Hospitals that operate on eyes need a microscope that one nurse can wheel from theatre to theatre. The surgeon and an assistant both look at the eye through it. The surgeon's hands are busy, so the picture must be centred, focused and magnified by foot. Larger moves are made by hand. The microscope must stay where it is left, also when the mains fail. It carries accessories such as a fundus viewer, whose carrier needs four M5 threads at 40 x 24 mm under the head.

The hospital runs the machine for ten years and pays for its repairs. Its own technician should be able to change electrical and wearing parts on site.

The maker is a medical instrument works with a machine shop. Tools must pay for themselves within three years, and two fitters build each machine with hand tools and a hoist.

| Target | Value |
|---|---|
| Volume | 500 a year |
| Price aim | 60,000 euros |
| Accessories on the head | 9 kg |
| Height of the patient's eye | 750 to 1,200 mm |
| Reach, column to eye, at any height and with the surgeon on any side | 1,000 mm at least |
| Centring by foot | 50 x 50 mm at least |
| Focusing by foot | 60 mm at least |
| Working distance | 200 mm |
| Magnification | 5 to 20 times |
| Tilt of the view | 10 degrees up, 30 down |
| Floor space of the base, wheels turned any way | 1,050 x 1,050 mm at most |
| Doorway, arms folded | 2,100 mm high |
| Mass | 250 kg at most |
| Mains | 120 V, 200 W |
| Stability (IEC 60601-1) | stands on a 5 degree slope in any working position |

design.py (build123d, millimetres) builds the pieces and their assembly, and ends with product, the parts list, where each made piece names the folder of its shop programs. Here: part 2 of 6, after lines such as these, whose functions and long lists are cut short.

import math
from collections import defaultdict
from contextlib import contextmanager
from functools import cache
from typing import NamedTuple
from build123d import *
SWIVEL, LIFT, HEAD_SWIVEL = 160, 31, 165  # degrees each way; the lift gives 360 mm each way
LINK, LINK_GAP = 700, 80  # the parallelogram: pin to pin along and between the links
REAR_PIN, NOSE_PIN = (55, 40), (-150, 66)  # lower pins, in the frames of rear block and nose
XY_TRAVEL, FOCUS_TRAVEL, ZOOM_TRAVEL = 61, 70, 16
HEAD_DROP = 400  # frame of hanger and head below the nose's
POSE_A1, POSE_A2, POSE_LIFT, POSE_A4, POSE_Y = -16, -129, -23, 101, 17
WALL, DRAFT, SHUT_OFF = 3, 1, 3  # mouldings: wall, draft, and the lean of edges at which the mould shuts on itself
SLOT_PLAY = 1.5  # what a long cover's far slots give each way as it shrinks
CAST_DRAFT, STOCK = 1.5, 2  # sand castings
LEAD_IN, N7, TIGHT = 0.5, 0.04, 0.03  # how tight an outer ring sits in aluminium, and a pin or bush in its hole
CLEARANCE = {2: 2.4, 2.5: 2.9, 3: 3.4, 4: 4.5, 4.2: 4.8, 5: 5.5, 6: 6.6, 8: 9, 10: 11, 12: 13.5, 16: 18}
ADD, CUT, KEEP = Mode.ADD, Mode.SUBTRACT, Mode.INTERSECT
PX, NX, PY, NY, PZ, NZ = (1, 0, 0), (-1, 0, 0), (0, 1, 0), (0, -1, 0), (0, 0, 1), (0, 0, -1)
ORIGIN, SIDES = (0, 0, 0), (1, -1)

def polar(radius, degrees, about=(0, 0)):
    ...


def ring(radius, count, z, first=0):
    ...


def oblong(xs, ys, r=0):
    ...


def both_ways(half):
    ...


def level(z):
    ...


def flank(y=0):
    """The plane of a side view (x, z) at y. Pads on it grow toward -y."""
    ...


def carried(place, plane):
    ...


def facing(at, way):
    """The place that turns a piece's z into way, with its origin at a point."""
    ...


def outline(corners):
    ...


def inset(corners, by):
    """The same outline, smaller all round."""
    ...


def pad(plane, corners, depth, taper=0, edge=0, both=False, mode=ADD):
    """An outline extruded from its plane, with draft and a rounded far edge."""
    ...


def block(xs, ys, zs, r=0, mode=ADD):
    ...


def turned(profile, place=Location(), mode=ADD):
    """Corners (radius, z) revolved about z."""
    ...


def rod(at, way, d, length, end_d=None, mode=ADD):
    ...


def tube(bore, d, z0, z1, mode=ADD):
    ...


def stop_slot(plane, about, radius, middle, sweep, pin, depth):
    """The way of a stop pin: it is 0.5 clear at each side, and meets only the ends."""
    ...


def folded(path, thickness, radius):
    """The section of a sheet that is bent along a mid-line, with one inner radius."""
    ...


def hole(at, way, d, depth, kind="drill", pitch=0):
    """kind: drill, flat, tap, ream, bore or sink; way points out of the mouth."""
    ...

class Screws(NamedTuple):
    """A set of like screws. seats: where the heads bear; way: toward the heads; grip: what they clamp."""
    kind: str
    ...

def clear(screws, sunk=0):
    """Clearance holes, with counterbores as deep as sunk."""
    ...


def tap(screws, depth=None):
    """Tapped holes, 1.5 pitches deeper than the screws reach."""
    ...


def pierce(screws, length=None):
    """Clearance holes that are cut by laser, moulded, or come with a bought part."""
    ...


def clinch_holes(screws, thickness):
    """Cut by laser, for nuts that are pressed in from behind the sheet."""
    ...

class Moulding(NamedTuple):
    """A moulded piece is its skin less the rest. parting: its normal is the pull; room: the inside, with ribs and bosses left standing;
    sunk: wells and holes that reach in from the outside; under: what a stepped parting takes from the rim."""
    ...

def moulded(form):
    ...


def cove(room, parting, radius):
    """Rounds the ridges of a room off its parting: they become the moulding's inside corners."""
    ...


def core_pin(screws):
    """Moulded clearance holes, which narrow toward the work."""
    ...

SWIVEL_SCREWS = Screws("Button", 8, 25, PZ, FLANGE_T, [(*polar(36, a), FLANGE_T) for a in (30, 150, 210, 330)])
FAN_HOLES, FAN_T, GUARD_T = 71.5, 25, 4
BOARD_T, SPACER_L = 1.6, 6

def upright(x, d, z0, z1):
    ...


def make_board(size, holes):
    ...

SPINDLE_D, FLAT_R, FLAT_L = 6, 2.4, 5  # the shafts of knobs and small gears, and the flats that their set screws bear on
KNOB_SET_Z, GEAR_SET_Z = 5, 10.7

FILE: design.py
KNOB_SET_SCREW = Screws("Set", 4, 6, PX, 0, [(FLAT_R + 6, 0, KNOB_SET_Z)])
GEAR_SET_SCREW = Screws("Set", 3, 4, PX, 0, [(FLAT_R + 4, 0, GEAR_SET_Z)])
MITRE_TEETH, MITRE_MODULE, MITRE_FRONT, MITRE_BACK = 16, 0.9, 5.4, 13  # front and back from the apex


def make_knob(d, height, flutes, bore=SPINDLE_D):
    """Fluted knob; with a bore it takes a set screw."""
    with BuildPart() as knob:
        turned([(0, 0), (d / 2, 0), (d / 2 - 0.04 * height, height, 3), (0, height)])
        with PolarLocations(d / 2 + 0.4, flutes, 180 / flutes):
            turned([(0, 0), (0.8 * d / flutes, 0), (0.8 * d / flutes, height), (0, height)], Pos(0, 0, 0.2 * height) * Rot(0, -2.3, 0), CUT)
        if bore:
            rod(ORIGIN, PZ, bore, min(height - 4, 16), mode=CUT)
            rod((0, 0, KNOB_SET_Z), PX, KNOB_SET_SCREW.d, d, mode=CUT)
    return knob.part


def make_knob_screw(d, height, flutes, thread, length, point=0):
    """The same knob on a threaded stud, with a cone point of that depth."""
    with BuildPart() as screw:
        add(make_knob(d, height, flutes, 0))
        turned([(0, 0), (thread / 2, 0), (thread / 2, (point or LEAD_IN) - length), (thread / 2 - (point or LEAD_IN), -length), (0, -length)])
    return screw.part


def make_mitre_gear():
    """Its apex is the origin, and a tooth lies at +x."""
    pitch_r, m = MITRE_TEETH * MITRE_MODULE / 2, MITRE_MODULE
    flank_points = [(0.82 * m, -1.6 * m), (0.66 * m, 0), (0.28 * m, 0.9 * m)]
    with BuildPart() as tooth:
        for share in (0.72, 1):
            with BuildSketch(Plane((share * pitch_r, 0, share * pitch_r), NY, (1, 0, 1))):
                add(outline([(share * x, share * y) for x, y in flank_points + [(-x, y) for x, y in flank_points[::-1]]]))
        loft(ruled=True)
    with BuildPart() as gear:
        turned([(3, MITRE_FRONT + 0.4), (4.6, MITRE_FRONT + 0.4), (6.4, 8), (6.4, MITRE_BACK), (3, MITRE_BACK)])
        with PolarLocations(0, MITRE_TEETH):
            add(tooth.part)
        rod((0, 0, GEAR_SET_Z), PX, GEAR_SET_SCREW.d, 8, mode=CUT)
    return gear.part


def spindle(z0, z1, d=SPINDLE_D):
    """The profile of a plain shaft."""
    r = d / 2 - 0.005
    return [(0, z0), (r - LEAD_IN, z0), (r, z0 + LEAD_IN), (r, z1 - LEAD_IN), (r - LEAD_IN, z1), (0, z1)]


def make_turned(profile, *flats):
    """flats: where set screws bear on it, at +x. One that lies by the low end runs out there."""
    low = min(corner[1] for corner in profile)
    with BuildPart() as piece:
        turned(profile)
        for z in flats:
            block((FLAT_R, SPINDLE_D), both_ways(SPINDLE_D), (low if z - FLAT_L < low else z - FLAT_L / 2, z + FLAT_L / 2), mode=CUT)
    return piece.part


# ================================================================== rear block
BLOCK_HALF, CHEEK_INNER, BLOCK_FLOOR = 28, 16, 27
UPPER_PIN = (REAR_PIN[0], REAR_PIN[1] + LINK_GAP)
PIN_D, STUB_THREAD, STUB_SEAT, NEEDLE = 16, dict(d=12, pitch=1), 49, (16, 22, 12)  # HK1612
BLOCK_SIDE = [(-58, -3), (76, -3), (76, 141, 20), (34, 141, 20), (34, 110, 6), (-34, 110, 8), (-34, 165, 6), (-58, 165, 6)]
BLOCK_SCREWS = SWIVEL_SCREWS._replace(way=NZ, seats=[(x, -y, -z) for x, y, z in SWIVEL_SCREWS.seats])
ANCHOR_D, ANCHOR_FLAT, ANCHOR_Z, ANCHOR_RANGE = 14, 6, 79, (60, 88)  # the gas spring's anchor sets its lever, for 11 to 28 kg under the nose
ANCHOR_STRIP, THRUST_WASHER = (1, 10, 35.5), (6.2, 14, 1)  # lined with PTFE: the anchor slides on two strips, its screw turns between two washers
LIFT_STOP_D, LIFT_STOP_R = 8, 24
STUB_PLAY = 0.15  # between each stub's head and the arm
STUB = [(3.03, MITRE_BACK + 0.1), (5.5, MITRE_BACK + 0.1), (6, 13.6), (6, 26.4), (5.3, 26.4), (5.3, BLOCK_HALF), (7.5, BLOCK_HALF), (7.995, 28.5), (7.995, STUB_SEAT + STUB_PLAY),
        (12, STUB_SEAT + STUB_PLAY), (12, 51.2), (11.5, 51.7), (3.03, 51.7)]
BALANCE_SCREW = [(0, 7), (2.5, 7), (3, 7.5), (3, REAR_PIN[1] - MITRE_FRONT - 0.4), (4, REAR_PIN[1] - MITRE_FRONT - 0.4), (4, 96), (3, 97), (0, 97)]
BALANCE_NUT_SEAT = 16  # of the lower washer
BALANCE_KNOB_AT = 71
BALANCE_SHAFT = spindle(MITRE_FRONT + 0.4, BALANCE_KNOB_AT + 15)
REAR_HALF, REAR_OPENING = 65, 59
REAR_SIDE = [(140, 157, 6), (-277, 185, 14), (-300, -52, 14), (142, -4, 6)]
REAR_SCREWS = Screws("Button", 4, 45, NY, REAR_HALF - BLOCK_HALF, [(-46, -REAR_HALF, z) for z in (47, 157)])
CHASSIS_T, CHASSIS_REAR = 3, -243
CHASSIS_SCREWS = Screws("Cap", 6, 12, NY, CHASSIS_T, [(-46, -BLOCK_HALF - CHASSIS_T, z) for z in (75, 125)])
LAMP_AT, LAMP_SIZE = (-180, -BLOCK_HALF, 85), (100, 70, 80)
FILTER_LENGTH, GUIDE_Y = 34, 34  # the light guide runs straight past the block
FERRULE_D, FERRULE_L, FERRULE_IN = 10, 24, 16  # the guide's ends, and how deep the lamp takes one
LAMP_PORT = (LAMP_AT[0] + LAMP_SIZE[0] / 2 + FILTER_LENGTH, GUIDE_Y, LAMP_AT[2])
LAMP_SET_SCREW = Screws("Set", 4, 6, PY, 0, [(LAMP_PORT[0] - 6, GUIDE_Y + FERRULE_D / 2 + 6, LAMP_AT[2])])
LAMP_SCREWS = Screws("Button", 4, 8, NY, CHASSIS_T, [(LAMP_AT[0] + x, -BLOCK_HALF - CHASSIS_T, LAMP_AT[2] + z) for x in (-40, 40) for z in (-30, 30)])
LAMP_FAN_AT = (CHASSIS_REAR - CHASSIS_T / 2, 20, LAMP_AT[2])
LAMP_FAN_SCREWS = Screws("Button", 4, 35, NX, FAN_T + GUARD_T, [(LAMP_FAN_AT[0] - FAN_T - GUARD_T, LAMP_FAN_AT[1] + k * FAN_HOLES / 2, LAMP_FAN_AT[2] + k * FAN_HOLES / 2) for k in SIDES])
CHASSIS_PATH = [(-34, -BLOCK_HALF - CHASSIS_T / 2), (CHASSIS_REAR, -BLOCK_HALF - CHASSIS_T / 2), (CHASSIS_REAR, 61.5)]


def pivot_holes(lower, upper):
    """Threads for the two stubs, and the seat of the upper pin."""
    for side in SIDES:
        way = (0, side, 0)
        hole((lower[0], side * BLOCK_HALF, lower[1]), way, STUB_THREAD["d"], 14, "tap", STUB_THREAD["pitch"])
        hole((upper[0], side * BLOCK_HALF, upper[1]), way, PIN_D - TIGHT, 16, "ream")


def rear_block_cores():
    with BuildPart() as slot:
        pad(flank(), [(-34, BLOCK_FLOOR + STOCK, 6), (106, BLOCK_FLOOR + STOCK), (106, 96), (-34, 96)], CHEEK_INNER + 1.5, CAST_DRAFT, both=True)
        pad(flank(), oblong((-33, 105), (90, 170)), CHEEK_INNER - STOCK, CAST_DRAFT, both=True)
    return [slot.part]


def rear_block_casting():
    with BuildPart() as casting:
        pad(flank(), BLOCK_SIDE, BLOCK_HALF + STOCK, CAST_DRAFT, both=True)
    return casting.part


def make_rear_block():
    with BuildPart() as rear:
        add(rear_block_casting())
        add(rear_block_cores(), mode=CUT)
        block((-70, 90), (-40, 40), (-5, 0), mode=CUT)
        block((14, 100), both_ways(CHEEK_INNER), (94, 150), 8, CUT)
        for side in SIDES:
            block((-70, 90), (side * BLOCK_HALF, side * 40), (-5, 170), mode=CUT)
            pad(flank(side * 22 + 10), oblong((-22, 18), (60, 96), 10), 20, mode=CUT)  # for the cables
            pad(flank(side * 22 + 10), oblong((REAR_PIN[0] - ANCHOR_FLAT - 0.05 - ANCHOR_STRIP[0], REAR_PIN[0] + 7.05), (ANCHOR_RANGE[0] - 7.05, ANCHOR_RANGE[1] + 7.05), 3.2), 20, mode=CUT)
            hole((REAR_PIN[0] - LIFT_STOP_R, side * BLOCK_HALF, REAR_PIN[1]), (0, side, 0), LIFT_STOP_D - TIGHT, 13, "ream")
        pivot_holes(REAR_PIN, UPPER_PIN)
        hole(ORIGIN, NZ, 40, 4, "bore")
        hole((0, 0, 4), NZ, 24, BLOCK_FLOOR)
        tap(BLOCK_SCREWS)
        hole((REAR_PIN[0], 0, 0), NZ, 16, BALANCE_NUT_SEAT, "flat")
        hole((REAR_PIN[0], 0, BALANCE_NUT_SEAT), NZ, 6.05, 14)
        hole((REAR_PIN[0], 0, BLOCK_FLOOR + 3), PZ, 18, 3 + THRUST_WASHER[2], "flat")
        tap(REAR_SCREWS)
        tap(REAR_SCREWS.mirrored())
        tap(CHASSIS_SCREWS)
    return rear.part


def make_stub():
    with BuildPart() as stub:
        turned(STUB)
        for at in ring(8, 2, STUB[-1][1]):
            hole(at, PZ, 3, 1.4)  # for a face spanner
    return stub.part


def make_anchor_nut():
    with BuildPart() as nut:
        turned(spindle(-27, 27, ANCHOR_D))
        block(both_ways(ANCHOR_D), (-ANCHOR_D, -ANCHOR_FLAT), (-28, 28), mode=CUT)  # the flat bears the spring's push on the strips
        hole((ANCHOR_D / 2, 0, 0), PX, 8, ANCHOR_D + 3, "tap")
    return nut.part


def rear_cover_form(knob=False):
    with BuildPart() as skin:
        pad(flank(), REAR_SIDE, REAR_HALF, DRAFT, 5)
        if knob:
            rod((REAR_PIN[0], -REAR_HALF, REAR_PIN[1]), NY, 40, BALANCE_KNOB_AT - REAR_HALF - 0.5, 39)
    with BuildPart() as room:
        pad(flank(), inset(REAR_SIDE, WALL), REAR_HALF - WALL, DRAFT, 2)
        pad(flank(), [(0, -40), (170, -40), (170, 190), (42, 190), (42, 100), (0, 100)], REAR_OPENING, DRAFT)  # the arm swings here
        turned([(0, -60), (74, -60), (70, -14), (0, -14)])  # round the dome
        for k in range(9):  # the lamp's air goes out at the back and comes in underneath
            pad(flank(), oblong((-310, -270), (45 + 10 * k, 49 + 10 * k)), 44, DRAFT)
            pad(flank(), oblong((-200 + 10 * k, -196 + 10 * k), (-60, -20)), 44, DRAFT)
        for x, _, z in REAR_SCREWS.seats:
            rod((x, -BLOCK_HALF, z), NY, 9.5, REAR_HALF - BLOCK_HALF, 11, CUT)
        if knob:
            rod((REAR_PIN[0], -REAR_OPENING + 1, REAR_PIN[1]), NY, 34, BALANCE_KNOB_AT - REAR_OPENING - 2.5, 33)
    with BuildPart() as sunk:
        core_pin(REAR_SCREWS)
        if knob:
            rod((REAR_PIN[0], -BALANCE_KNOB_AT, REAR_PIN[1]), PY, 8, 5)
    return Moulding(flank(), skin.part, room.part, sunk.part)


def make_rear_cover_right():
    with BuildPart() as cover:
        moulded(rear_cover_form())
    return cover.part


def make_rear_cover_left():
    with BuildPart() as cover:
        moulded(rear_cover_form(knob=True).mirrored())
    return cover.part


def make_lamp_chassis():
    with BuildPart() as chassis:
        pad(level(LAMP_AT[2] - 48), folded(CHASSIS_PATH, CHASSIS_T, CHASSIS_T), 100)
        block((-62, -30), (-40, -20), (30, 60), mode=CUT)
        pierce(CHASSIS_SCREWS)
        pierce(LAMP_SCREWS)
        for z in range(-30, 31, 10):  # a grille before the fan
            reach = math.sqrt(37**2 - z**2)
            pad(Plane(LAMP_FAN_AT, PY, PX), oblong(both_ways(reach), (z - 3.5, z + 3.5), 3.4), CHASSIS_T, mode=CUT)
        clinch_holes(LAMP_FAN_SCREWS, CHASSIS_T)
    return chassis.part


def make_light_source():
    """LED on a finned sink, with its collimator and a motor wheel of three filters; the port takes the light guide's ferrule."""
    length, width, height = LAMP_SIZE
    with BuildPart() as lamp:
        block(both_ways(length / 2), (0, width), both_ways(height / 2))
        for k in range(9):
            block((-length / 2, 20), (8, width), (8 * k - 34.5, 8 * k - 29.5), mode=CUT)
        port = (length / 2, GUIDE_Y - LAMP_AT[1], 0)
        rod((port[0], port[1] - 16, -10), PX, 62, FILTER_LENGTH - 12)
        rod(port, PX, 24, FILTER_LENGTH)
        rod((port[0] + FILTER_LENGTH, *port[1:]), NX, FERRULE_D + 0.04, FERRULE_IN, mode=CUT)
        rod(Vector(LAMP_SET_SCREW.points(8)[0]) - Vector(LAMP_AT), PY, LAMP_SET_SCREW.d, 10, mode=CUT)
        for x, _, z in LAMP_SCREWS.seats:
            rod((x - LAMP_AT[0], 0, z - LAMP_AT[2]), PY, 4, 7, mode=CUT)
    return lamp.part


def make_ferrule():
    """An end of the light guide; its polished face is z = 0."""
    with BuildPart() as ferrule:
        turned([(0, 0), (FERRULE_D / 2 - LEAD_IN, 0), (FERRULE_D / 2, LEAD_IN), (FERRULE_D / 2, FERRULE_L - 2), (4, FERRULE_L), (0, FERRULE_L)])
    return ferrule.part


# ================================================================== spring arm
# Frames: the origins lie on the rear pins, and x runs to the front pins.
ARM_HALF, ARM_WALL, FORK_INNER = 50, 6, 31
# The tip keeps inside the nose's wall, and has a horn that comes down on the lower stop's bar
TIP_REACH, HORN_ANGLE, HORN_OFFSET, RELIEF_R, TAB_INNER = 57, 53.5, 9, 34, 44
HORN_EDGE = lambda along: polar(along, HORN_ANGLE, polar(HORN_OFFSET, HORN_ANGLE + 90, (LINK, 0)))
ARM_SIDE = [(-38, -41, 36), (706, -29, 50), (*polar(TIP_REACH + 2, -17, (LINK, 0)), 10), *((*polar(TIP_REACH + 1, a, (LINK, 0)), 50) for a in (6, 30, 54)), (*polar(TIP_REACH + 1, 76, (LINK, 0)), 12),
            (674, 52, 30), (625, 76, 300), (470, 102, 400), (240, 102, 300), (60, 60), (-38, 32, 36)]
ARM_FLOOR = ((100, -32.5), (625, -24))
ARM_CLAMPING = [(42, -22), (74, 46)]  # pads by which the casting is screwed down for milling
LOCK_AT = (49, -7)  # from the front pin: the level lock at the left, the knob of the lower stop at the right
BOSS_AT, BOSS_D, BOSS_TOP = (267, 27.7), 66, 72
# Two lined pots float in the arm's flanks and lie on blades of the upper link: 2 x 1500 N x 0.35 x 80 mm = 84 N m, or 120 N at the head
MAGNET_D, MAGNET_T, MAGNET_SPIGOT, MAGNET_BACK, BLADE_T, BLADE_OUTER = 70, 14.5, 42, 62, 6, 28
CAP_WALL, MAGNET_SPRING = 2.5, (18, 20, 10.5)
BOSS_SCREW_R, BOSS_SCREW_ANGLE = 28, 201
BOSS_SCREW = Screws("Button", 4, 25, NY, BOSS_TOP - ARM_HALF - 2, [(x, 2 - BOSS_TOP, z) for x, z in [polar(BOSS_SCREW_R, BOSS_SCREW_ANGLE, BOSS_AT)]])
BOND_SCREW = Screws("Button", 4, 6, NY, 0, [(207, -ARM_HALF, -2)])
STRIP_X, STRIP_Z, STRIP_LEAD = (329, 575), (-15, 10), (390, -2.5)
LINK_HALF, LINK_TOP, LINK_UNDER = CHEEK_INNER - 0.2, 18, -10
SPRING_EYE, EYE_PIN_D, LUG_HALF = (590, -38), 10, 6
SPRING_D, SPRING_ROD_D, SPRING_TUBE, EYE_HALF = 40, 20, 330, 11
BLADE_X, BLADE_UNDER = (191, 343), -88
BLADE_PATH = [(BLADE_T / 2 - BLADE_OUTER, BLADE_UNDER), (BLADE_T / 2 - BLADE_OUTER, LINK_TOP + BLADE_T / 2), (-0.25, LINK_TOP + BLADE_T / 2)]
BLADE_SCREWS = Screws("Cap", 6, 20, PZ, BLADE_T, [(sum(BLADE_X) / 2 + x, -6.5, LINK_TOP + BLADE_T) for x in (-55, 55)])
COVER_HALF, COVER_HEM = 57.5, -60
COVER_TOP, COVER_END = [(-27, 21.5), (30, 44), (55, 52.5), (80, 56), (341, 52), (475, 46.5), (720, 34)], 678
COVER_ARCH = [(-60, 60), (-26, 60), (-23, 12), (62, -56), (94, -55.5), (405, 89, 690), (708, -50), (760, -50), (760, -90), (-60, -90)]
COVER_TIP = [COVER_ARCH[6], (COVER_END, 36), (COVER_END - 1, 80), (760, 80), COVER_ARCH[7]]
CLIP_T, VIDEO_D = 1.5, 7
CLIP_SEATS = [(100, 56.5), (575, 42.5)]
COVER_GATE = (89, -11, CLIP_SEATS[0][1])  # a land for the sprue, under the video cable
CLIP_SCREWS = [Screws("Button", 4, length, PZ, z + CLIP_T - LINK_TOP, [(x, 0, z + CLIP_T)]) for (x, z), length in zip(CLIP_SEATS, (45, 35))]


def spring_arm_cores():
    (x0, z0), (x1, z1) = ARM_FLOOR
    with BuildPart() as channel:
        pad(flank(), [(x0, z0, 8), (x1, z1, 8), (x1, 135), (x0, 135)], ARM_HALF - ARM_WALL, CAST_DRAFT, 4, both=True)
        pad(flank(), [(-70, -70), (x0 - 14, -70), (x0 - 14, z0 + 6, 5), (x1 + 8, z1 + 6, 5), (x1 + 8, -70), (800, -70), (800, 130), (-70, 130)], FORK_INNER, CAST_DRAFT, both=True)
        corners = [(*polar(RELIEF_R + 1, a, (LINK, 0)), 25) for a in (-25, 5, 35)]
        relief = [(LINK + 22, -70), (800, -70), (800, HORN_EDGE(100)[1]), HORN_EDGE(100), (*HORN_EDGE(RELIEF_R - 1), 4), *corners[::-1], (LINK + 22, -32, 10)]
        pad(flank(), relief, ARM_HALF + 20, -CAST_DRAFT / 3)
        pad(flank(), relief, -TAB_INNER, CAST_DRAFT / 3)  # what it leaves at the left is the level lock's tab
    return [channel.part]


def spring_arm_casting():
    with BuildPart() as casting:
        pad(flank(), ARM_SIDE, ARM_HALF, CAST_DRAFT, 4, both=True)
        pad(flank(), oblong(STRIP_X, (STRIP_Z[0] - 11, STRIP_Z[0] - 3), 3.5), ARM_HALF + 3, CAST_DRAFT, 1.5, both=True)  # a rib under the strip
        for x, z in ARM_CLAMPING:
            for way in (PY, NY):
                rod((x, 0, z), way, 19, ARM_HALF + 3, 16)
    return casting.part


def make_spring_arm():
    with BuildPart() as arm:
        add(spring_arm_casting())
        add(spring_arm_cores(), mode=CUT)
        for side in SIDES:
            way, y = (0, side, 0), side * ARM_HALF
            for x in (0, LINK):
                hole((x, y, 0), way, 26, ARM_HALF - STUB_SEAT, "flat")
                hole((x, side * STUB_SEAT, 0), way, NEEDLE[1] - N7, 20, "bore")
            stop_slot(flank(side * 40 + 12), (0, 0), LIFT_STOP_R, 180, 2 * LIFT, LIFT_STOP_D, 24)
            for x, z in ARM_CLAMPING:
                hole((x, y + side * 3, z), way, CLEARANCE[6], ARM_HALF - FORK_INNER + 7)
            hole((BOSS_AT[0], y, BOSS_AT[1]), way, MAGNET_SPIGOT + 0.1, ARM_WALL + 1, "bore")
            hole((STRIP_LEAD[0], y, STRIP_LEAD[1]), way, 5.5, ARM_WALL + 3)
        hole((LINK + LOCK_AT[0], ARM_HALF, LOCK_AT[1]), PY, 6.2, ARM_HALF - TAB_INNER + 1)
        for screws in (BOSS_SCREW, BOSS_SCREW.mirrored(), BOND_SCREW.mirrored()):
            tap(screws, 8)
    return arm.part


def make_lift_brake():
    """Permanent-magnet pot with a release coil and a friction lining between its poles; its face is z = 0."""
    back, seat = MAGNET_BACK - BLADE_OUTER, BOSS_TOP - CAP_WALL - MAGNET_SPRING[2] - BLADE_OUTER
    r, spigot, well = MAGNET_D / 2, MAGNET_SPIGOT / 2, MAGNET_SPRING[1] / 2 + 0.2
    with BuildPart() as magnet:
        turned([(0, 0), (r - LEAD_IN, 0), (r, LEAD_IN), (r, MAGNET_T), (spigot, MAGNET_T), (spigot, back - 1), (spigot - 1, back), (well, back), (well, seat), (0, seat)])
    return magnet.part


def boss_cap_form():
    """On z = 0, with its screw at +x; turned about its axis, it fits either flank."""
    height = BOSS_TOP - ARM_HALF
    screw = BOSS_SCREW._replace(way=PZ, seats=[(BOSS_SCREW_R, 0, BOSS_SCREW.grip)])
    with BuildPart() as skin:
        turned([(0, 0), (BOSS_D / 2, 0), (BOSS_D / 2 - 0.4, height - 1, 3), (0, height)])
    with BuildPart() as room:
        turned([(0, 0), (BOSS_D / 2 - CAP_WALL, 0), (BOSS_D / 2 - 3.4, height - 3.5, 1.5), (12, height - CAP_WALL), (0, height - CAP_WALL)])
        pad(level(0), oblong((BOSS_SCREW_R - 4.5, BOSS_D), both_ways(4.5), 4.4), height, -1.5, mode=CUT)
        cove(room.part, level(0), CAP_WALL / 2)
    with BuildPart() as sunk:
        rod(screw.seats[0], PZ, 8, 4, 8.3)
        core_pin(screw)
    return Moulding(level(0), skin.part, room.part, sunk.part)


def make_boss_cap():
    with BuildPart() as cap:
        moulded(boss_cap_form())
    return cap.part


def make_release_strip():
    """Switching strip that frees the brakes."""
    length, width = STRIP_X[1] - STRIP_X[0], STRIP_Z[1] - STRIP_Z[0]
    with BuildPart() as strip:
        block(both_ways(length / 2), both_ways(width / 2), (0, 3), 2)
        pad(level(3), oblong(both_ways(length / 2 - 10), (-4, 4), 3), 4, 10, 2)
    return strip.part


def make_upper_link():
    x, z = SPRING_EYE
    with BuildPart() as link:
        pad(flank(), [(-18, -18, 17.9), (22, -18, 20), (40, LINK_UNDER, 20), (LINK - 40, LINK_UNDER, 20), (LINK - 22, -18, 20), (LINK + 18, -18, 17.9),
                      (LINK + 18, LINK_TOP, 17.9), (-18, LINK_TOP, 17.9)], LINK_HALF, both=True)
        pad(flank(), [(x - 30, LINK_UNDER + 2), (x - 30, LINK_UNDER), (x - 13, LINK_UNDER, 12), (x - 13, z - 13, 12.9), (x + 13, z - 13, 12.9), (x + 13, LINK_UNDER, 12), (x + 30, LINK_UNDER), (x + 30, LINK_UNDER + 2)],
            LUG_HALF, both=True)
        for eye in (0, LINK):
            hole((eye, LINK_HALF, 0), PY, NEEDLE[1] - N7, 2 * LINK_HALF + 0.3, "bore")
        hole((x, LUG_HALF, z), PY, EYE_PIN_D + 0.02, 2 * LUG_HALF + 1, "ream")
        for screws in (BLADE_SCREWS, BLADE_SCREWS.mirrored(), *CLIP_SCREWS):
            tap(screws)
    return link.part


def make_brake_blade():
    with BuildPart() as blade:
        pad(Plane.YZ.offset(BLADE_X[0]), folded(BLADE_PATH, BLADE_T, BLADE_T), BLADE_X[1] - BLADE_X[0])
        pierce(BLADE_SCREWS)
    return blade.part


def clevis(gap, half, bore, radius, reach):
    """A fork about the y axis that reaches along +x."""
    pad(flank(), [(-radius, -radius, radius - 0.1), (reach, -radius), (reach, radius), (-radius, radius, radius - 0.1)], half, both=True)
    block((-radius, reach - 8), both_ways(gap), both_ways(radius), mode=CUT)
    rod((0, -half, 0), PY, bore, 2 * half, mode=CUT)


def make_gas_spring_rod():
    with BuildPart() as piston:
        clevis(6, 14, ANCHOR_D + 0.04, 10.5, 24)
        rod((24, 0, 0), PX, SPRING_ROD_D, 300)
    return piston.part


def make_gas_spring_tube():
    with BuildPart() as cylinder:
        clevis(LUG_HALF + 0.2, EYE_HALF, EYE_PIN_D + 0.04, 11, 30)
        turned([(0, 30), (SPRING_D / 2, 30, 2), (SPRING_D / 2, 30 + SPRING_TUBE, 2), (SPRING_ROD_D / 2 + 0.03, 30 + SPRING_TUBE), (SPRING_ROD_D / 2 + 0.03, 40), (0, 40)], facing(ORIGIN, PX))
    return cylinder.part


def make_eye_pin():
    """Headed, with a groove for its clip; it comes out inside the arm's channel."""
    r, groove = EYE_PIN_D / 2 - 0.01, 2 * EYE_HALF + 0.2
    with BuildPart() as pin:
        turned([(0, 2), (7, 2), (7, 0), (r, 0), (r, -groove), (4, -groove), (4, -groove - 1.05), (r, -groove - 1.05), (r, -groove - 2.3), (r - 0.7, -groove - 3), (0, -groove - 3)])
    return pin.part


def make_e_clip():
    """DIN 6799, size 8; it is open toward -x."""
    with BuildPart() as clip:
        tube(8, 16, 0, 1)
        block((-9, 0), both_ways(3.26), (0, 1), mode=CUT)
    return clip.part


def arm_cover_form():
    def shape(wall):
        with BuildPart() as body:
            for x, z in COVER_TOP:
                foot, top = COVER_HALF - wall, z - wall
                crown = foot - (top - COVER_HEM) * math.tan(math.radians(DRAFT))
                with BuildSketch(Plane.YZ.offset(x)):
                    add(outline([(-foot, COVER_HEM), (foot, COVER_HEM), (crown, top, 7 - wall), (-crown, top, 7 - wall)]))
            loft(ruled=True)
        return body.part

    (rear, rear_height), (front, front_height) = (((x, 0, LINK_TOP), z - LINK_TOP) for x, z in CLIP_SEATS)
    with BuildPart() as skin:
        add(shape(0))
        pad(flank(70), COVER_TIP, 140, mode=CUT)
        for x, z in CLIP_SEATS:
            rod((x, 0, z - 3), PZ, 14, 3, 13.5)
        rod(COVER_GATE, NZ, 5, 1, 5.5)
    with BuildPart() as room:
        add(shape(WALL))
        pad(flank(70), COVER_TIP, 140, mode=CUT)
        rod(rear, PZ, 9.5, rear_height, 11, CUT)
        with BuildSketch(Plane(front)):
            SlotCenterToCenter(2 * SLOT_PLAY, 9.5)
        extrude(amount=front_height, taper=-1.5, mode=CUT)
    with BuildPart() as sunk:  # the rear screw locates it; the front one lies in a slot
        rod(rear, PZ, CLEARANCE[4], rear_height + 2, CLEARANCE[4] + 0.8)
        with BuildSketch(Plane(front)):
            SlotCenterToCenter(2 * SLOT_PLAY, CLEARANCE[4])
        extrude(amount=front_height + 2, taper=-DRAFT)
    with BuildPart() as under:
        pad(flank(70), COVER_ARCH, 140)
        pad(level(0), oblong((640, 720), (-17, 17), 14), 38.5, DRAFT)  # the hose comes out here
        pad(flank(70), COVER_TIP, 140, mode=CUT)
    return Moulding(level(COVER_HEM), skin.part, room.part, sunk.part, under.part)


def make_arm_cover():
    with BuildPart() as cover:
        moulded(arm_cover_form())
    return cover.part


def make_cable_clip():
    """P-clip; the cable lies along x, beside the screw."""
    r = VIDEO_D / 2 + CLIP_T
    with BuildPart() as clip:
        block((-5, 5), (-11, 5), (0, CLIP_T), 1)
        rod((-5, -11, r), PX, 2 * r, 10)
        rod((-5, -11, r), PX, VIDEO_D + 0.2, 10, mode=CUT)
        rod(ORIGIN, PZ, 4.3, CLIP_T, mode=CUT)
    return clip.part


# ================================================================== nose
NOSE_UPPER = (NOSE_PIN[0], NOSE_PIN[1] + LINK_GAP)
CUP_R, CUP_FROM, CUP_TO, CUP_BORE = 44, 2, 92, 76
NOSE_HALF, PLATE_T = 58, 4
TONGUE = [(-174, 40, 22), (-84, 30), (-84, 85), (-126, 166, 8), (-170, 166, 19)]
NOSE_WALL = [(-79, 15, 4), (-81, 87, 20), (-123, 166, 3), (-133, 160, 3), (-115, 119), (-95, 92), (-91, 62), (-97, 32), (-90, 15, 3)]
NOSE_PLATE = [(-80, 15, 5), (-82, 87, 20), (-134, 183, 8), (-168, 185, 10), (-168, 15, 8)]
PLATE_SCREWS = Screws("Button", 4, 12, NY, PLATE_T, [(x, -NOSE_HALF - PLATE_T, z) for x, z in ((-108, 120), (-88, 40))])
PLUNGER_AT = (NOSE_PIN[0] + LOCK_AT[0], NOSE_PIN[1] + LOCK_AT[1])
PLUNGER_THREAD, PLUNGER_STROKE = dict(d=12, pitch=1.5), 11
CONE_WASHER, CONE_TOP, CONE_SPIGOT = (13, 24, 2.5), 21, 11
CONE = [(3.25, -CONE_SPIGOT), (5.2, -CONE_SPIGOT), (6, 0.8 - CONE_SPIGOT), (6, -2.4), (5.2, -2.4), (5.2, 0), (14, 0), (14, 3), (8, 16.5), (5, 16.5), (5, CONE_TOP), (3.25, CONE_TOP)]
# The lower stop: the knob turns a screw through two mitre gears, and so sets a bar in two slots of the nose, anywhere from level to the lift's end
LIMIT_LEAN, LIMIT_RANGE, LIMIT_BAR, LUG_D, LUG_END = 20, (25, 52), (16, 24, 80), 15, 43  # the range is that of the axis of the bar's round top
LIMIT_PLACE = Pos(PLUNGER_AT[0], 0, PLUNGER_AT[1]) * Rot(0, -LIMIT_LEAN, 0)  # z along the screw, from the apex of the gears
LIMIT_BAR_DROP = LIMIT_BAR[1] - LIMIT_BAR[0]
PLUG_THREAD, PLUG_SEAT, PLUG_END = dict(d=18, pitch=1.5), -27, -31
LIMIT_PLUG = [(3.015, PLUG_END), (10.5, PLUG_END), (10.5, PLUG_SEAT), (8, PLUG_SEAT), (8, PLUG_SEAT + 2.4), (9, PLUG_SEAT + 2.4), (9, -MITRE_BACK - 1), (8, -MITRE_BACK), (3.015, -MITRE_BACK)]
LIMIT_SCREW = [(0, -40), (2.5, -40), (2.99, -39.5), (2.99, -MITRE_FRONT - 0.4), (4, -MITRE_FRONT - 0.4), (4, 57), (3, 58), (0, 58)]
LIMIT_KNOB_AT = NOSE_HALF + PLATE_T + CONE_WASHER[2] + CONE_TOP + 0.3
LIMIT_SHAFT, LIMIT_BUSH = spindle(MITRE_FRONT + 0.4, LIMIT_KNOB_AT + 15), (SPINDLE_D, 9, 30)
BALL_BEARING, BEARING_SEATS = (25, 47, 12), (18, 46)  # 6005, and the shoulders of its outer rings
DRUM_R, DRUM_FROM, DRUM_TO = 37, 58, 78
DRUM = [(12.52, DRUM_FROM), (16, DRUM_FROM), (16, 61), (DRUM_R - 0.5, 61), (DRUM_R, 61.5), (DRUM_R, DRUM_TO - 0.5), (DRUM_R - 0.5, DRUM_TO), (12.52, DRUM_TO)]
DRUM_KEY, DRUM_KEY_AT, DRUM_KEYWAY = (5, 3, 14), 68, (5.05, 13.9)
XY_TOP = -8  # top of the XY unit's plate
HEAD_SEAT = 24.996  # h5: pushed through the bearings by hand; the nut clamps their inner rings on the two spacers
HEAD_SHAFT = [(8.5, -18), (25, -18), (25, -14), (HEAD_SEAT / 2, -14), (HEAD_SEAT / 2, 77), (10.9, 77), (10.9, 79.5), (12, 79.5), (12, 86), (11, 87), (8.5, 87)]
SHAFT_SPACER = oblong((12.55, 16), (0, BEARING_SEATS[0] - BALL_BEARING[2] - XY_TOP))
BEARING_SPACER = oblong((12.55, 16), BEARING_SEATS)

HEAD_SHAFT_THREAD = dict(d=24, pitch=1.5, z=(87, 79.5))
HEAD_SHAFT_SCREWS = Screws("Cap", 4, 10, PZ, 6, ring(20.5, 4, XY_TOP, 45))
HEAD_STOP_R, HEAD_STOP_D = 31, 8
FRICTION_AT, FRICTION_TIP, FRICTION_STUD = (-29, 70), 25.3, 25
CUP_SCREWS = Screws("Countersunk", 3, 10, PZ, 3, ring(41, 2, CUP_TO + 3))
CUP_CAP = [(12, CUP_TO), (CUP_R, CUP_TO), (CUP_R, CUP_TO + 2), (CUP_R - 1, CUP_TO + 3), (13, CUP_TO + 3), (12, CUP_TO + 2)]


def nose_cores():
    with BuildPart() as slot:
        pad(flank(), [(-205, 8), (-128, 8), (-128, 110), (-131, 195), (-205, 195)], CHEEK_INNER + 1.5, CAST_DRAFT, both=True)
        pad(carried(LIMIT_PLACE, flank()), [(-40, -40), (-18, -40), (-18, -14.5, 3), (10, -14.5, 4), (10, 61, 4), (-36, 61)], CHEEK_INNER + 1.5, CAST_DRAFT, both=True)
    with BuildPart() as cup:
        add(upright(0, 38, CUP_FROM - 30, CUP_TO))
        add(upright(0, CUP_BORE - 6, DRUM_FROM + 4, CUP_TO + 35))
    with BuildPart() as pocket:
        pad(flank(), [(-66, -24, 6), (-50, -24, 6), (-50, 80, 6), (-76, 80, 6), (-76, 34, 20), (-66, 8, 20)], 29, CAST_DRAFT, 4, both=True)
    return [slot.part, cup.part, pocket.part]


def nose_casting():
    with BuildPart() as casting:
        add(upright(0, 2 * CUP_R, CUP_FROM - 3, CUP_TO + 3))
        pad(flank(), [(-86, 6), (0, 6), (0, CUP_TO - 2), (-86, CUP_TO - 2)], 38, CAST_DRAFT, 3, both=True)
        pad(flank(), NOSE_WALL, NOSE_HALF + STOCK, CAST_DRAFT, both=True)
        pad(flank(), TONGUE, BLOCK_HALF - 0.5, CAST_DRAFT, both=True)
        for x, z in (NOSE_PIN, NOSE_UPPER):
            for way in (PY, NY):
                rod((x, 0, z), way, 30, BLOCK_HALF + STOCK, 28)
        pad(carried(LIMIT_PLACE, flank()), oblong((-19, 16), (PLUG_SEAT - 4, 0), 5), BLOCK_HALF - 1.5, CAST_DRAFT, both=True)  # round the plug
        for way in (PY, NY):  # lugs for the lower stop's shaft and the level lock's pin
            rod((PLUNGER_AT[0], 0, PLUNGER_AT[1]), way, LUG_D + 2, LUG_END, LUG_D)
    return casting.part


def make_nose():
    with BuildPart() as nose:
        add(nose_casting())
        add(nose_cores(), mode=CUT)
        rod((0, 0, CUP_TO), PZ, 2 * CUP_R + 2, 5, mode=CUT)
        rod((0, 0, CUP_FROM), NZ, 2 * CUP_R + 2, 5, mode=CUT)
        for side in SIDES:
            block((-180, -70), (side * NOSE_HALF, side * 70), (0, 180), mode=CUT)
            for x, z in (NOSE_PIN, NOSE_UPPER):
                rod((x, side * BLOCK_HALF, z), (0, side, 0), 32, STOCK + 1, mode=CUT)
            r, half = (LIMIT_BAR[0] / 2 + play for play in (0.04, 0.35))
            pad(carried(LIMIT_PLACE, flank(side * 38 + 22)), oblong(both_ways(half), (LIMIT_RANGE[0] - LIMIT_BAR_DROP - r, LIMIT_RANGE[1] + r), half - 0.01), 44, mode=CUT)
        hole((PLUNGER_AT[0], -LUG_END, PLUNGER_AT[1]), NY, LIMIT_BUSH[1], LUG_END - CHEEK_INNER, "ream")
        hole((PLUNGER_AT[0], LUG_END, PLUNGER_AT[1]), PY, 6.1, 6)
        down = tuple(-LIMIT_PLACE.z_axis.direction)
        hole((LIMIT_PLACE * Pos(0, 0, PLUG_SEAT - 38)).position, down, 22, 38, "flat")
        hole((LIMIT_PLACE * Pos(0, 0, PLUG_SEAT)).position, down, PLUG_THREAD["d"], 16, "tap", PLUG_THREAD["pitch"])
        pivot_holes(NOSE_PIN, NOSE_UPPER)
        hole((0, 0, CUP_TO), PZ, CUP_BORE, CUP_TO - DRUM_FROM, "bore")
        hole((0, 0, DRUM_FROM), PZ, BALL_BEARING[1] - N7 / 2, DRUM_FROM - BEARING_SEATS[1], "bore")
        hole((0, 0, CUP_FROM), NZ, BALL_BEARING[1] - N7 / 2, BEARING_SEATS[0] - CUP_FROM, "bore")
        stop_slot(level(CUP_FROM), (0, 0), HEAD_STOP_R, 0, 2 * HEAD_SWIVEL, HEAD_STOP_D, 5)
        hole((FRICTION_AT[0], 38, FRICTION_AT[1]), PY, 8, 22.5, "tap")
        tap(CUP_SCREWS)
        tap(PLATE_SCREWS)
        tap(PLATE_SCREWS.mirrored())
    return nose.part


def make_nose_plate():
    with BuildPart() as plate:
        pad(flank(-NOSE_HALF), NOSE_PLATE, PLATE_T)
        pierce(PLATE_SCREWS)
        hole((PLUNGER_AT[0], -NOSE_HALF - PLATE_T, PLUNGER_AT[1]), NY, PLUNGER_THREAD["d"], PLATE_T + 3, "tap", PLUNGER_THREAD["pitch"])
    return plate.part


def make_plunger_body():
    with BuildPart() as body:
        turned([(3.03, -10), (6, -10), (6, 0), (8, 0), (8, 2), (6, 2), (6, 14), (3.03, 14), (3.03, 8), (4.1, 8), (4.1, 4 - PLUNGER_STROKE - 1), (3.03, 4 - PLUNGER_STROKE - 1)])
    return body.part


def make_plunger_knob():
    """Drawn pulled out."""
    with BuildPart() as knob:
        add(Pos(0, 0, 2 + PLUNGER_STROKE) * make_knob(20, 18, 12, 0))
        rod((0, 0, 2 + PLUNGER_STROKE), PZ, 12.2, 12.5, mode=CUT)
        turned(spindle(-11, 16 + PLUNGER_STROKE))
        rod((0, 0, 4), PZ, 8, 4)
    return knob.part


def make_ball_outer_ring():
    with BuildPart() as outer:
        turned([(16.03, 0.5), (20, 0.5), (20, 0), (23.5, 0), (23.5, 12), (20, 12), (20, 11.5), (16.03, 11.5)])
    return outer.part


def make_stop_nut():
    """ISO 7040 M6."""
    with BuildPart() as nut:
        pad(level(0), [polar(10 / math.sqrt(3), 60 * k) for k in range(6)], 7)
        turned([(3, 0), (5, 0), (6, 0.8), (6, 4.4), (5, 5.2), (4.7, 5.2), (4.7, 6.3), (4, 7), (3, 7)], mode=KEEP)
    return nut.part


def make_head_shaft():
    with BuildPart() as shaft:
        turned(HEAD_SHAFT)
        tap(HEAD_SHAFT_SCREWS, 6)
        pad(Plane.YZ.offset(10.6), oblong(both_ways(DRUM_KEY[0] / 2 - 0.01), (DRUM_KEY_AT - 7, DRUM_KEY_AT + 7), DRUM_KEY[0] / 2 - 0.01), 3, mode=CUT)  # P9
    return shaft.part


def make_friction_drum():
    with BuildPart() as drum:
        turned(DRUM)
        block((0, DRUM_KEYWAY[1]), both_ways(DRUM_KEYWAY[0] / 2), (DRUM_FROM, DRUM_TO), mode=CUT)
    return drum.part


def make_cup_cap():
    with BuildPart() as cap:
        turned(CUP_CAP)
        clear(CUP_SCREWS)
    return cap.part


def make_balance_screw():
    return make_turned(BALANCE_SCREW, REAR_PIN[1] - GEAR_SET_Z)


def make_balance_shaft():
    return make_turned(BALANCE_SHAFT, GEAR_SET_Z, BALANCE_KNOB_AT + KNOB_SET_Z)


def make_limit_bar():
    """The axis of its round top is y."""
    r = LIMIT_BAR[0] / 2
    with BuildPart() as bar:
        pad(flank(), oblong(both_ways(r), (-LIMIT_BAR_DROP - r, r), r - 0.01), LIMIT_BAR[2] / 2, both=True)
        hole((0, 0, r), PZ, 8, LIMIT_BAR[1] + 3, "tap")
    return bar.part


def make_limit_plug():
    with BuildPart() as plug:
        turned(LIMIT_PLUG)
        for at in ring(8, 2, PLUG_END):
            hole(at, NZ, 3, 1.5)  # for a face spanner
    return plug.part


def make_limit_screw():
    return make_turned(LIMIT_SCREW, -GEAR_SET_Z)


def make_limit_shaft():
    return make_turned(LIMIT_SHAFT, GEAR_SET_Z, LIMIT_KNOB_AT + KNOB_SET_Z)


def make_stop_cone():
    return make_turned(CONE)


def make_bearing_spacer():
    return make_turned(BEARING_SPACER)


def make_shaft_spacer():
    return make_turned(SHAFT_SPACER)


# ================================================================== slides and spindle drives
SLIDE_H = 10  # miniature profile rails, size 9
NUT_HALF, FOOT_L, MOTOR_D, MOTOR_L, DRIVE_HOLES = 6, 20, 16, 30, 6.3
MOTOR_BOARD, MOTOR_BOARD_HOLES = (46, 40), (38, 32)


class Guide(NamedTuple):
    """A rail and its carriages. middle: of the rail, from that of the travel; seats: of the carriages, from the drive's nut."""
    name: str
    length: float
    middle: float
    holes: tuple
    carriage: float
    pitch: float
    seats: tuple

    @property
    def carriage_holes(self):
        return [(x, y) for x in both_ways(self.pitch / 2) for y in both_ways(7.5)]


XY_GUIDE = Guide("XY", 110, 0, (-40, 0, 40), 39.9, 16, (0,))
FOCUS_GUIDE = Guide("Focus", 140, -15, (-60, -20, 20, 60), 28.9, 10, (-35, 2))  # four carriages take the head's overhang as forces


def make_rail(guide):
    """Lies along x on z = 0."""
    with BuildPart() as rail:
        half = [(4.5, 0), (4.5, 3), (3.7, 3.8), (3.7, 4.6), (4.5, 5.4), (4.5, 6.5)]
        pad(Plane.YZ, half + [(-y, z) for y, z in half[::-1]], guide.length / 2, both=True)
        for x in guide.holes:
            rod((x, 0, 0), PZ, 3.5, 6.5, mode=CUT)
            rod((x, 0, 3), PZ, 6, 3.5, mode=CUT)
    return rail.part


def make_carriage(guide):
    with BuildPart() as carriage:
        half = [(0, 6.55), (4.53, 6.55), (4.53, 5.39), (3.73, 4.59), (3.73, 3.81), (4.53, 3.01), (4.53, 2), (10, 2), (10, SLIDE_H)]
        pad(Plane.YZ, half + [(-y, z) for y, z in half[:0:-1]], guide.carriage / 2, both=True)
        for x, y in guide.carriage_holes:
            rod((x, y, SLIDE_H), NZ, 3, 4.5, mode=CUT)
    return carriage.part


def make_drive_motor():
    """Gear motor with encoder, on a foot that holds the thrust bearing; the foot stands on z = 0 and ends at x = 0."""
    with BuildPart() as motor:
        block((-FOOT_L, 0), (-9.5, 9.5), (0, 9))
        rod((-FOOT_L, 0, SLIDE_H / 2), NX, MOTOR_D, MOTOR_L)
        rod((0, 0, SLIDE_H / 2), NX, 4.04, 10, mode=CUT)
        for side in SIDES:
            rod((-8.5, side * DRIVE_HOLES, 0), PZ, CLEARANCE[3], 9, mode=CUT)
            rod((-8.5, side * DRIVE_HOLES, 5.5), PZ, 5.7, 4, mode=CUT)
    return motor.part


def make_drive_screw(travel):
    """M6 x 1, with an end collar; along z."""
    end = travel + 2 * NUT_HALF
    with BuildPart() as screw:
        turned([(0, -10), (2, -10), (2, 0.05), (3, 0.05), (3, end), (4, end), (4, end + 2), (0, end + 2)])
    return screw.part


def make_drive_nut():
    with BuildPart() as nut:
        block(both_ways(NUT_HALF), (-9.5, 9.5), (1, SLIDE_H))
        rod((-NUT_HALF, 0, SLIDE_H / 2), PX, 6.04, 2 * NUT_HALF, mode=CUT)
        for side in SIDES:
            rod((0, side * DRIVE_HOLES, SLIDE_H), NZ, 3, 6, mode=CUT)
    return nut.part


def make_motor_board():
    return make_board(MOTOR_BOARD, MOTOR_BOARD_HOLES)


class Stage(NamedTuple):
    """Two rails and a spindle drive between two plates. In its place x is the travel and z points from the fixed plate to the moving one."""
    place: Location
    guide: Guide
    rails: float
    drive: float
    travel: float
    shift: float = 0

    def screws(self, kind, length, way, grip, seats):
        turn = Rot(self.place.orientation)
        return Screws(kind, 3, length, tuple(round(v) for v in (turn * Pos(way)).position), grip, [tuple((self.place * Pos(seat)).position) for seat in seats])

    @property
    def foot(self):
        return -self.travel / 2 - NUT_HALF

    @property
    def rail_screws(self):
        return self.screws("Cap", 8, PZ, 3, [(self.guide.middle + x, side * self.rails, 3) for x in self.guide.holes for side in SIDES])

    @property
    def foot_screws(self):
        return self.screws("Cap", 10, PZ, 5.5, [(self.foot - 8.5, self.drive + side * DRIVE_HOLES, 5.5) for side in SIDES])

    @property
    def carriage_screws(self):
        return self.screws("Cap", 6, PZ, 2.8, [(self.shift + seat + x, side * self.rails + y, SLIDE_H + 2.8) for seat in self.guide.seats for x, y in self.guide.carriage_holes for side in SIDES])

    @property
    def nut_screws(self):
        return self.screws("Cap", 6, PZ, 2.8, [(self.shift, self.drive + side * DRIVE_HOLES, SLIDE_H + 2.8) for side in SIDES])

    def drill_fixed(self, depth=None):
        tap(self.rail_screws, depth)
        tap(self.foot_screws, depth)

    def drill_moving(self, thickness):
        for screws in (self.carriage_screws, self.nut_screws):
            clear(screws, thickness - screws.grip)


# ================================================================== XY unit
XY_PLATE_T, XY_CENTRE, HOUSING_CENTRE = 6, 66, 36
XY_LEVELS = [XY_TOP - k * (XY_PLATE_T + SLIDE_H) for k in range(3)]  # tops of the three plates
X_STAGE = Stage(Location(Plane((XY_CENTRE, 0, XY_LEVELS[0] - XY_PLATE_T), PX, NZ)), XY_GUIDE, 31, -66, XY_TRAVEL)
Y_STAGE = Stage(Location(Plane((XY_CENTRE, 0, XY_LEVELS[1] - XY_PLATE_T), PY, NZ)), XY_GUIDE, 20, 0, XY_TRAVEL, POSE_Y)
HOUSING_Z, HOUSING_HALF, HOUSING_BEVELS = (-2, -11, -48, -56), 104.3, (18, 8)
MEMBRANE_T, MEMBRANE_X, MEMBRANE_HALF, GUIDE_WAY_AT = 0.5, (-27, 131), 90, (-3, 12)  # it stretches with the hanger, keeps fingers out and grease in
XY_BOARD_AT = (-17, -49, XY_LEVELS[0] - XY_PLATE_T - SPACER_L)
XY_BOARD_SCREWS = Screws("Cap", 3, 12, NZ, BOARD_T + SPACER_L, [(XY_BOARD_AT[0] + x * MOTOR_BOARD_HOLES[0] / 2, XY_BOARD_AT[1] + y * MOTOR_BOARD_HOLES[1] / 2, XY_BOARD_AT[2] - BOARD_T) for x in SIDES for y in SIDES])
POST_X, POST_HALF, BUTTON_Z = -44, 6, -29
POST_SCREW = Screws("Cap", 4, 12, PZ, 1.8, [(POST_X, 0, XY_TOP - 4.2)])
HOUSING_REAR = HOUSING_CENTRE - HOUSING_HALF
HOUSING_REAR_SCREW = Screws("Button", 4, 25, NX, POST_X - POST_HALF - HOUSING_REAR - 1, [(HOUSING_REAR + 1, 0, BUTTON_Z)])
HOUSING_SEAT = HOUSING_Z[0] - WALL - 0.15
HOUSING_TOP_SCREWS = [Screws("Countersunk", 3, 8, PZ, WALL + 0.05, [(HOUSING_CENTRE + x, y, HOUSING_Z[0] - 0.1) for y in (-50, 50)]) for x in (-12, 12)]  # rear and front
HANGER_TOP = HEAD_DROP + XY_LEVELS[2] - XY_PLATE_T
HANGER_SCREWS = Screws("Cap", 5, 30, NZ, 24.7, [(XY_CENTRE + x, y, HANGER_TOP - 24.7) for x in (-17, 17) for y in (-19, 19)])


def make_xy_top_plate():
    foot = XY_CENTRE + X_STAGE.foot - FOOT_L
    with BuildPart() as plate:
        pad(level(XY_TOP - XY_PLATE_T), [(-50, -69.5, 12), (122, -69.5, 32), (122, 76, 38), (foot, 76, 2), (foot, 56, 6), (-50, 56, 10)], XY_PLATE_T)
        for screws in HOUSING_TOP_SCREWS:
            for x, y, _ in screws.seats:
                rod((x, y, XY_TOP), PZ, 9, HOUSING_SEAT - XY_TOP)
            tap(screws)
        rod((HEAD_STOP_R, 0, XY_TOP), PZ, 16, HOUSING_SEAT - XY_TOP)
        hole((0, 0, XY_TOP - XY_PLATE_T), NZ, BALL_BEARING[0] + 0.03, XY_PLATE_T + 0.3, "bore")
        hole((HEAD_STOP_R, 0, HOUSING_SEAT), PZ, HEAD_STOP_D - TIGHT, XY_PLATE_T + 4, "ream")
        clear(HEAD_SHAFT_SCREWS)
        clear(POST_SCREW, 4.2)
        X_STAGE.drill_fixed(XY_PLATE_T + 1.2)
        tap(XY_BOARD_SCREWS, XY_PLATE_T + 1.2)
    return plate.part


def make_xy_middle_plate():
    x = XY_CENTRE
    with BuildPart() as plate:
        pad(level(XY_LEVELS[1] - XY_PLATE_T), [(x - 28, -56, 3), (x + 28, -56, 3), (x + 28, 56, 3), (x + 8, 56, 6), (x + 8, 78, 3), (x - 8, 78, 3), (x - 8, 56, 6), (x - 28, 56, 3)], XY_PLATE_T)
        X_STAGE.drill_moving(XY_PLATE_T)
        Y_STAGE.drill_fixed(XY_PLATE_T + 1.2)
    return plate.part


def make_xy_bottom_plate():
    with BuildPart() as plate:
        block((XY_CENTRE - 32, XY_CENTRE + 32), (POSE_Y - 25, POSE_Y + 25), (XY_LEVELS[2] - XY_PLATE_T, XY_LEVELS[2]), 4)
        Y_STAGE.drill_moving(XY_PLATE_T)
        tap(HANGER_SCREWS._replace(seats=[(x, y + POSE_Y, z - HEAD_DROP) for x, y, z in HANGER_SCREWS.seats]))
    return plate.part


def make_xy_post():
    with BuildPart() as post:
        block((POST_X - POST_HALF, POST_X + POST_HALF), both_ways(POST_HALF), (BUTTON_Z - 7, XY_TOP - XY_PLATE_T))
        tap(POST_SCREW, 11.3)
        tap(HOUSING_REAR_SCREW)
    return post.part


@cache
def housing_half(wall):
    """The front half of the XY housing, from its seam at x = 0."""
    plan = [(108, 0, 480), (96, 96, 34), (-5, 108, 480), (-106, 96), (-106, -96), (-5, -108, 480), (96, -96, 34)]
    top, upper, lower, bottom = HOUSING_Z
    with BuildPart() as half:
        for z, back in ((bottom + wall, HOUSING_BEVELS[1]), (lower + wall * 0.7, 0), (upper - wall * 0.7, 0), (top - wall, HOUSING_BEVELS[0])):
            with BuildSketch(level(z)):
                add(outline(inset(plan, back + wall * (0.3 if back else 1))))
        loft(ruled=True)
        pad(Plane.YZ, oblong(both_ways(120), (bottom + wall, top - wall)), 110, 0.5, mode=KEEP)
        if wall:
            cove(half.part, Plane.YZ, wall)
    return half.part


def xy_housing_form(front):
    place = Pos(HOUSING_CENTRE, 0, 0) * Rot(0, 0, 0 if front else 180)
    bottom = HOUSING_Z[3]
    with BuildPart() as room:
        add(housing_half(WALL).moved(place))
        if front:  # the hanger moves in this opening
            pad(level(bottom - 2), [(20, -83), (125, -66, 6), (125, 66, 6), (20, 83)], 7)
        else:
            pad(level(bottom - 2), [(-21, -40, 12), (4, -80, 12), (50, -81), (50, 81), (4, 80, 12), (-21, 40, 12)], 7)
            pad(level(XY_TOP), [(-26, -26, 25), (50, -27.5), (50, 27.5), (-26, 26, 25)], 8)
            rod((POST_X - POST_HALF, 0, BUTTON_Z), NX, 10, 20, 11, CUT)
    with BuildPart() as sunk:
        if front:
            rod((HOUSING_CENTRE + 98, 0, BUTTON_Z), PX, 12, 10)
        else:
            rod(HOUSING_REAR_SCREW.seats[0], NX, 9, 4, 9.3)
            core_pin(HOUSING_REAR_SCREW)
    return Moulding(carried(place, Plane.YZ), housing_half(0).moved(place), room.part, sunk.part)


def make_xy_housing_front():
    with BuildPart() as housing:
        moulded(xy_housing_form(True))
        clear(HOUSING_TOP_SCREWS[1])
    return housing.part


def make_xy_housing_rear():
    with BuildPart() as housing:
        moulded(xy_housing_form(False))
        clear(HOUSING_TOP_SCREWS[0])
    return housing.part


def make_xy_membrane():
    """Cut to fit closely round the hanger, with a notch for the cables and a hole for the light guide."""
    (rear, front), z = MEMBRANE_X, HOUSING_Z[3] - MEMBRANE_T
    with BuildPart() as membrane:
        pad(level(z), [(rear, -44, 14), (0, -MEMBRANE_HALF + 2, 14), (40, -MEMBRANE_HALF, 40), (front, -74, 14), (front, 74, 14), (40, MEMBRANE_HALF, 40), (0, MEMBRANE_HALF - 2, 14), (rear, 44, 14)], MEMBRANE_T)
        block((HANGER_BACK - 0.3, HANGER_FRONT + 0.3), [POSE_Y + y for y in both_ways(HANGER_HALF + 0.3)], (z, z + 1), mode=CUT)
        block((HANGER_BACK - 13, HANGER_BACK + 5), (POSE_Y - 8, POSE_Y + 13), (z, z + 1), 4, CUT)
        rod((*GUIDE_WAY_AT, z), PZ, GUIDE_D + 2, 1, mode=CUT)
    return membrane.part


# ================================================================== hanger
HANGER_HALF, HANGER_BACK, HANGER_FRONT = 29, 36, 92
HANGER_SIDE = [(HANGER_FRONT + 3, HANGER_TOP + 3), (HANGER_BACK, HANGER_TOP + 3), (HANGER_BACK, 338, 6), (-92, 262, 30), (-138, 246, 14), (-140, 192, 8), (-88, 196, 8), (-75, 222, 20), (37, 296, 30), (HANGER_FRONT + 3, 290, 6)]
HANGER_CORE = [(-12, 385), (-12, 299, 14), (-88, 252, 30), (-133, 234, 14), (-135, 165), (-109, 165), (-109, 212, 10), (-78, 232, 20), (42, 307, 18), (42, 385)]  # open at the top of the back: the light guide enters far below the head shaft, and so bends gently
TILT_ARM_SCREW, TILT_ARM_DOWEL = Screws("Cap", 8, 65, PY, 48, [(-99, 48 - HANGER_HALF, 207)]), (-116, -HANGER_HALF, 230)
DISPLAY_X, DISPLAY_HALF, DISPLAY_Z, WINDOW, WINDOW_Z = (62, 108), 42, (280, 340), (54, 24), 306
DISPLAY_SCREW = Screws("Button", 3, 20, NY, 12.9, [(70, -HANGER_HALF - 12.9, 315)])
LCD_SCREWS = Screws("Button", 3, 8, PX, 2, [(HANGER_FRONT + 2, y, 326) for y in (-8, 8)])
# A cover on its back and a plug in its heel close the holes through which the light guide is led
HATCH, HATCH_T, HATCH_SUNK, HATCH_X, HEEL_PLUG_AT, HEEL_PLUG = (56, 42), 1.5, 2, -56, (-138, -14, 215), (16, 12)
HANGER_SLOPE = math.degrees(math.atan2(HANGER_SIDE[2][1] - HANGER_SIDE[3][1], HANGER_SIDE[2][0] - HANGER_SIDE[3][0]))
HATCH_SEAT = Pos(HATCH_X, 0, HANGER_SIDE[3][1] + (HATCH_X - HANGER_SIDE[3][0]) * math.tan(math.radians(HANGER_SLOPE))) * Rot(0, -HANGER_SLOPE, 0) * Pos(0, 0, -HATCH_SUNK)
HATCH_PLAN = oblong(*(both_ways(size / 2) for size in HATCH), 10)


def hanger_cores():
    with BuildPart() as way:
        pad(flank(), HANGER_CORE, 14, CAST_DRAFT, 4, both=True)
    return [way.part]


def hanger_casting():
    with BuildPart() as casting:
        pad(flank(), HANGER_SIDE, HANGER_HALF, CAST_DRAFT, 5, both=True)
    return casting.part


def make_hanger():
    with BuildPart() as hanger:
        add(hanger_casting())
        add(hanger_cores(), mode=CUT)
        block((30, 100), (-35, 35), (HANGER_TOP, HANGER_TOP + 5), mode=CUT)
        block((HANGER_FRONT, 100), (-35, 35), (280, 360), mode=CUT)
        clear(HANGER_SCREWS, 42)
        clear(TILT_ARM_SCREW, 2 * HANGER_HALF - TILT_ARM_SCREW.grip)
        hole(TILT_ARM_DOWEL, NY, 8.02, 10.5, "ream")
        tap(DISPLAY_SCREW)
        tap(DISPLAY_SCREW.mirrored())
        tap(LCD_SCREWS)
        pad(Plane(HATCH_SEAT), inset(HATCH_PLAN, -0.4), HATCH_SUNK + 1, mode=CUT)
        hole(HATCH_SEAT.position, tuple(HATCH_SEAT.z_axis.direction), 20, 13, "flat")
        hole(Vector(HEEL_PLUG_AT) - Vector(2.5, 0, 0), NX, HEEL_PLUG[0] + 1, 2.5, "flat")
        hole(HEEL_PLUG_AT, NX, HEEL_PLUG[1], 7, "flat")
    return hanger.part


def make_hanger_cover():
    with BuildPart() as cover:
        pad(level(0), HATCH_PLAN, HATCH_T)
    return cover.part


def make_cover_plug():
    cap, stem = (d / 2 for d in HEEL_PLUG)
    return make_turned([(0, -4), (stem - 0.5, -4), (stem + 0.04, -3), (stem + 0.04, 0), (cap, 0), (cap, 1.2, 1), (0, 1.2)])


def display_housing_form():
    back, depth = Plane.YZ.offset(DISPLAY_X[0]), DISPLAY_X[1] - DISPLAY_X[0]
    face = oblong(both_ways(DISPLAY_HALF), DISPLAY_Z, 4)
    brow = lambda wall: pad(flank(), [(84 - wall, 345 - wall), (115, 345), (115, 322 - 1.6 * wall)], 50, both=True, mode=CUT)
    with BuildPart() as skin:
        pad(back, face, depth, DRAFT, 2)
        brow(0)
    with BuildPart() as room:
        pad(back, [(y, z, 2.5) for y, z, _ in inset(face, 2.5)], depth - 2.5, DRAFT)
        brow(2.5)
        for side in SIDES:
            for z in (309, 319.5):  # ribs beside the screw
                pad(back, oblong(sorted((side * (HANGER_HALF + 0.3), side * DISPLAY_HALF)), (z, z + 1.5)), depth, -0.55, mode=CUT)
        cove(room.part, back, 1.2)
        pad(back, oblong(both_ways(HANGER_HALF + 1.5), (330, 350)), HANGER_FRONT + 0.5 - DISPLAY_X[0], DRAFT)
        pad(back, oblong(both_ways(WINDOW[0] / 2 + 1), (WINDOW_Z - WINDOW[1] / 2 - 1, WINDOW_Z + WINDOW[1] / 2 + 1), 2), depth + 1, DRAFT)
    return Moulding(back, skin.part, room.part)


def make_display_housing():
    with BuildPart() as housing:
        moulded(display_housing_form())
        clear(DISPLAY_SCREW)
        clear(DISPLAY_SCREW.mirrored())
    return housing.part


def make_display():
    with BuildPart() as display:
        block((HANGER_FRONT, HANGER_FRONT + 2), (-14, 14), (WINDOW_Z, 330))
        block((HANGER_FRONT, DISPLAY_X[1] - 4), both_ways(WINDOW[0] / 2 + 1.5), (WINDOW_Z - WINDOW[1] / 2 - 4, WINDOW_Z + WINDOW[1] / 2 + 3))
        block((HANGER_FRONT, DISPLAY_X[1] - 1), both_ways(WINDOW[0] / 2 - 0.5), (WINDOW_Z - WINDOW[1] / 2 + 0.5, WINDOW_Z + WINDOW[1] / 2 - 0.5))
        pierce(LCD_SCREWS)
    return display.part


# ================================================================== tilt arm and its gear
TILT_OUTER, TILT_INNER, TILT_PARTING = -98, -61, -66
TILT_SIDE = [(-107, 59, 40), (-121, 120, 60), (-123, 200, 100), (-125, 250, 10), (-90, 250, 8), (-86, 185, 60), (-80, 143, 60), (-46, 103, 100), (-5, 79), (-10, 43), (-31, 11)]
TILT_BOSS = [(-123, 198, 6), (-87, 196, 6), (-90, 250, 8), (-125, 250, 10)]
HUB_D, TILT_KNOB_AT = 76, (-88, 89)
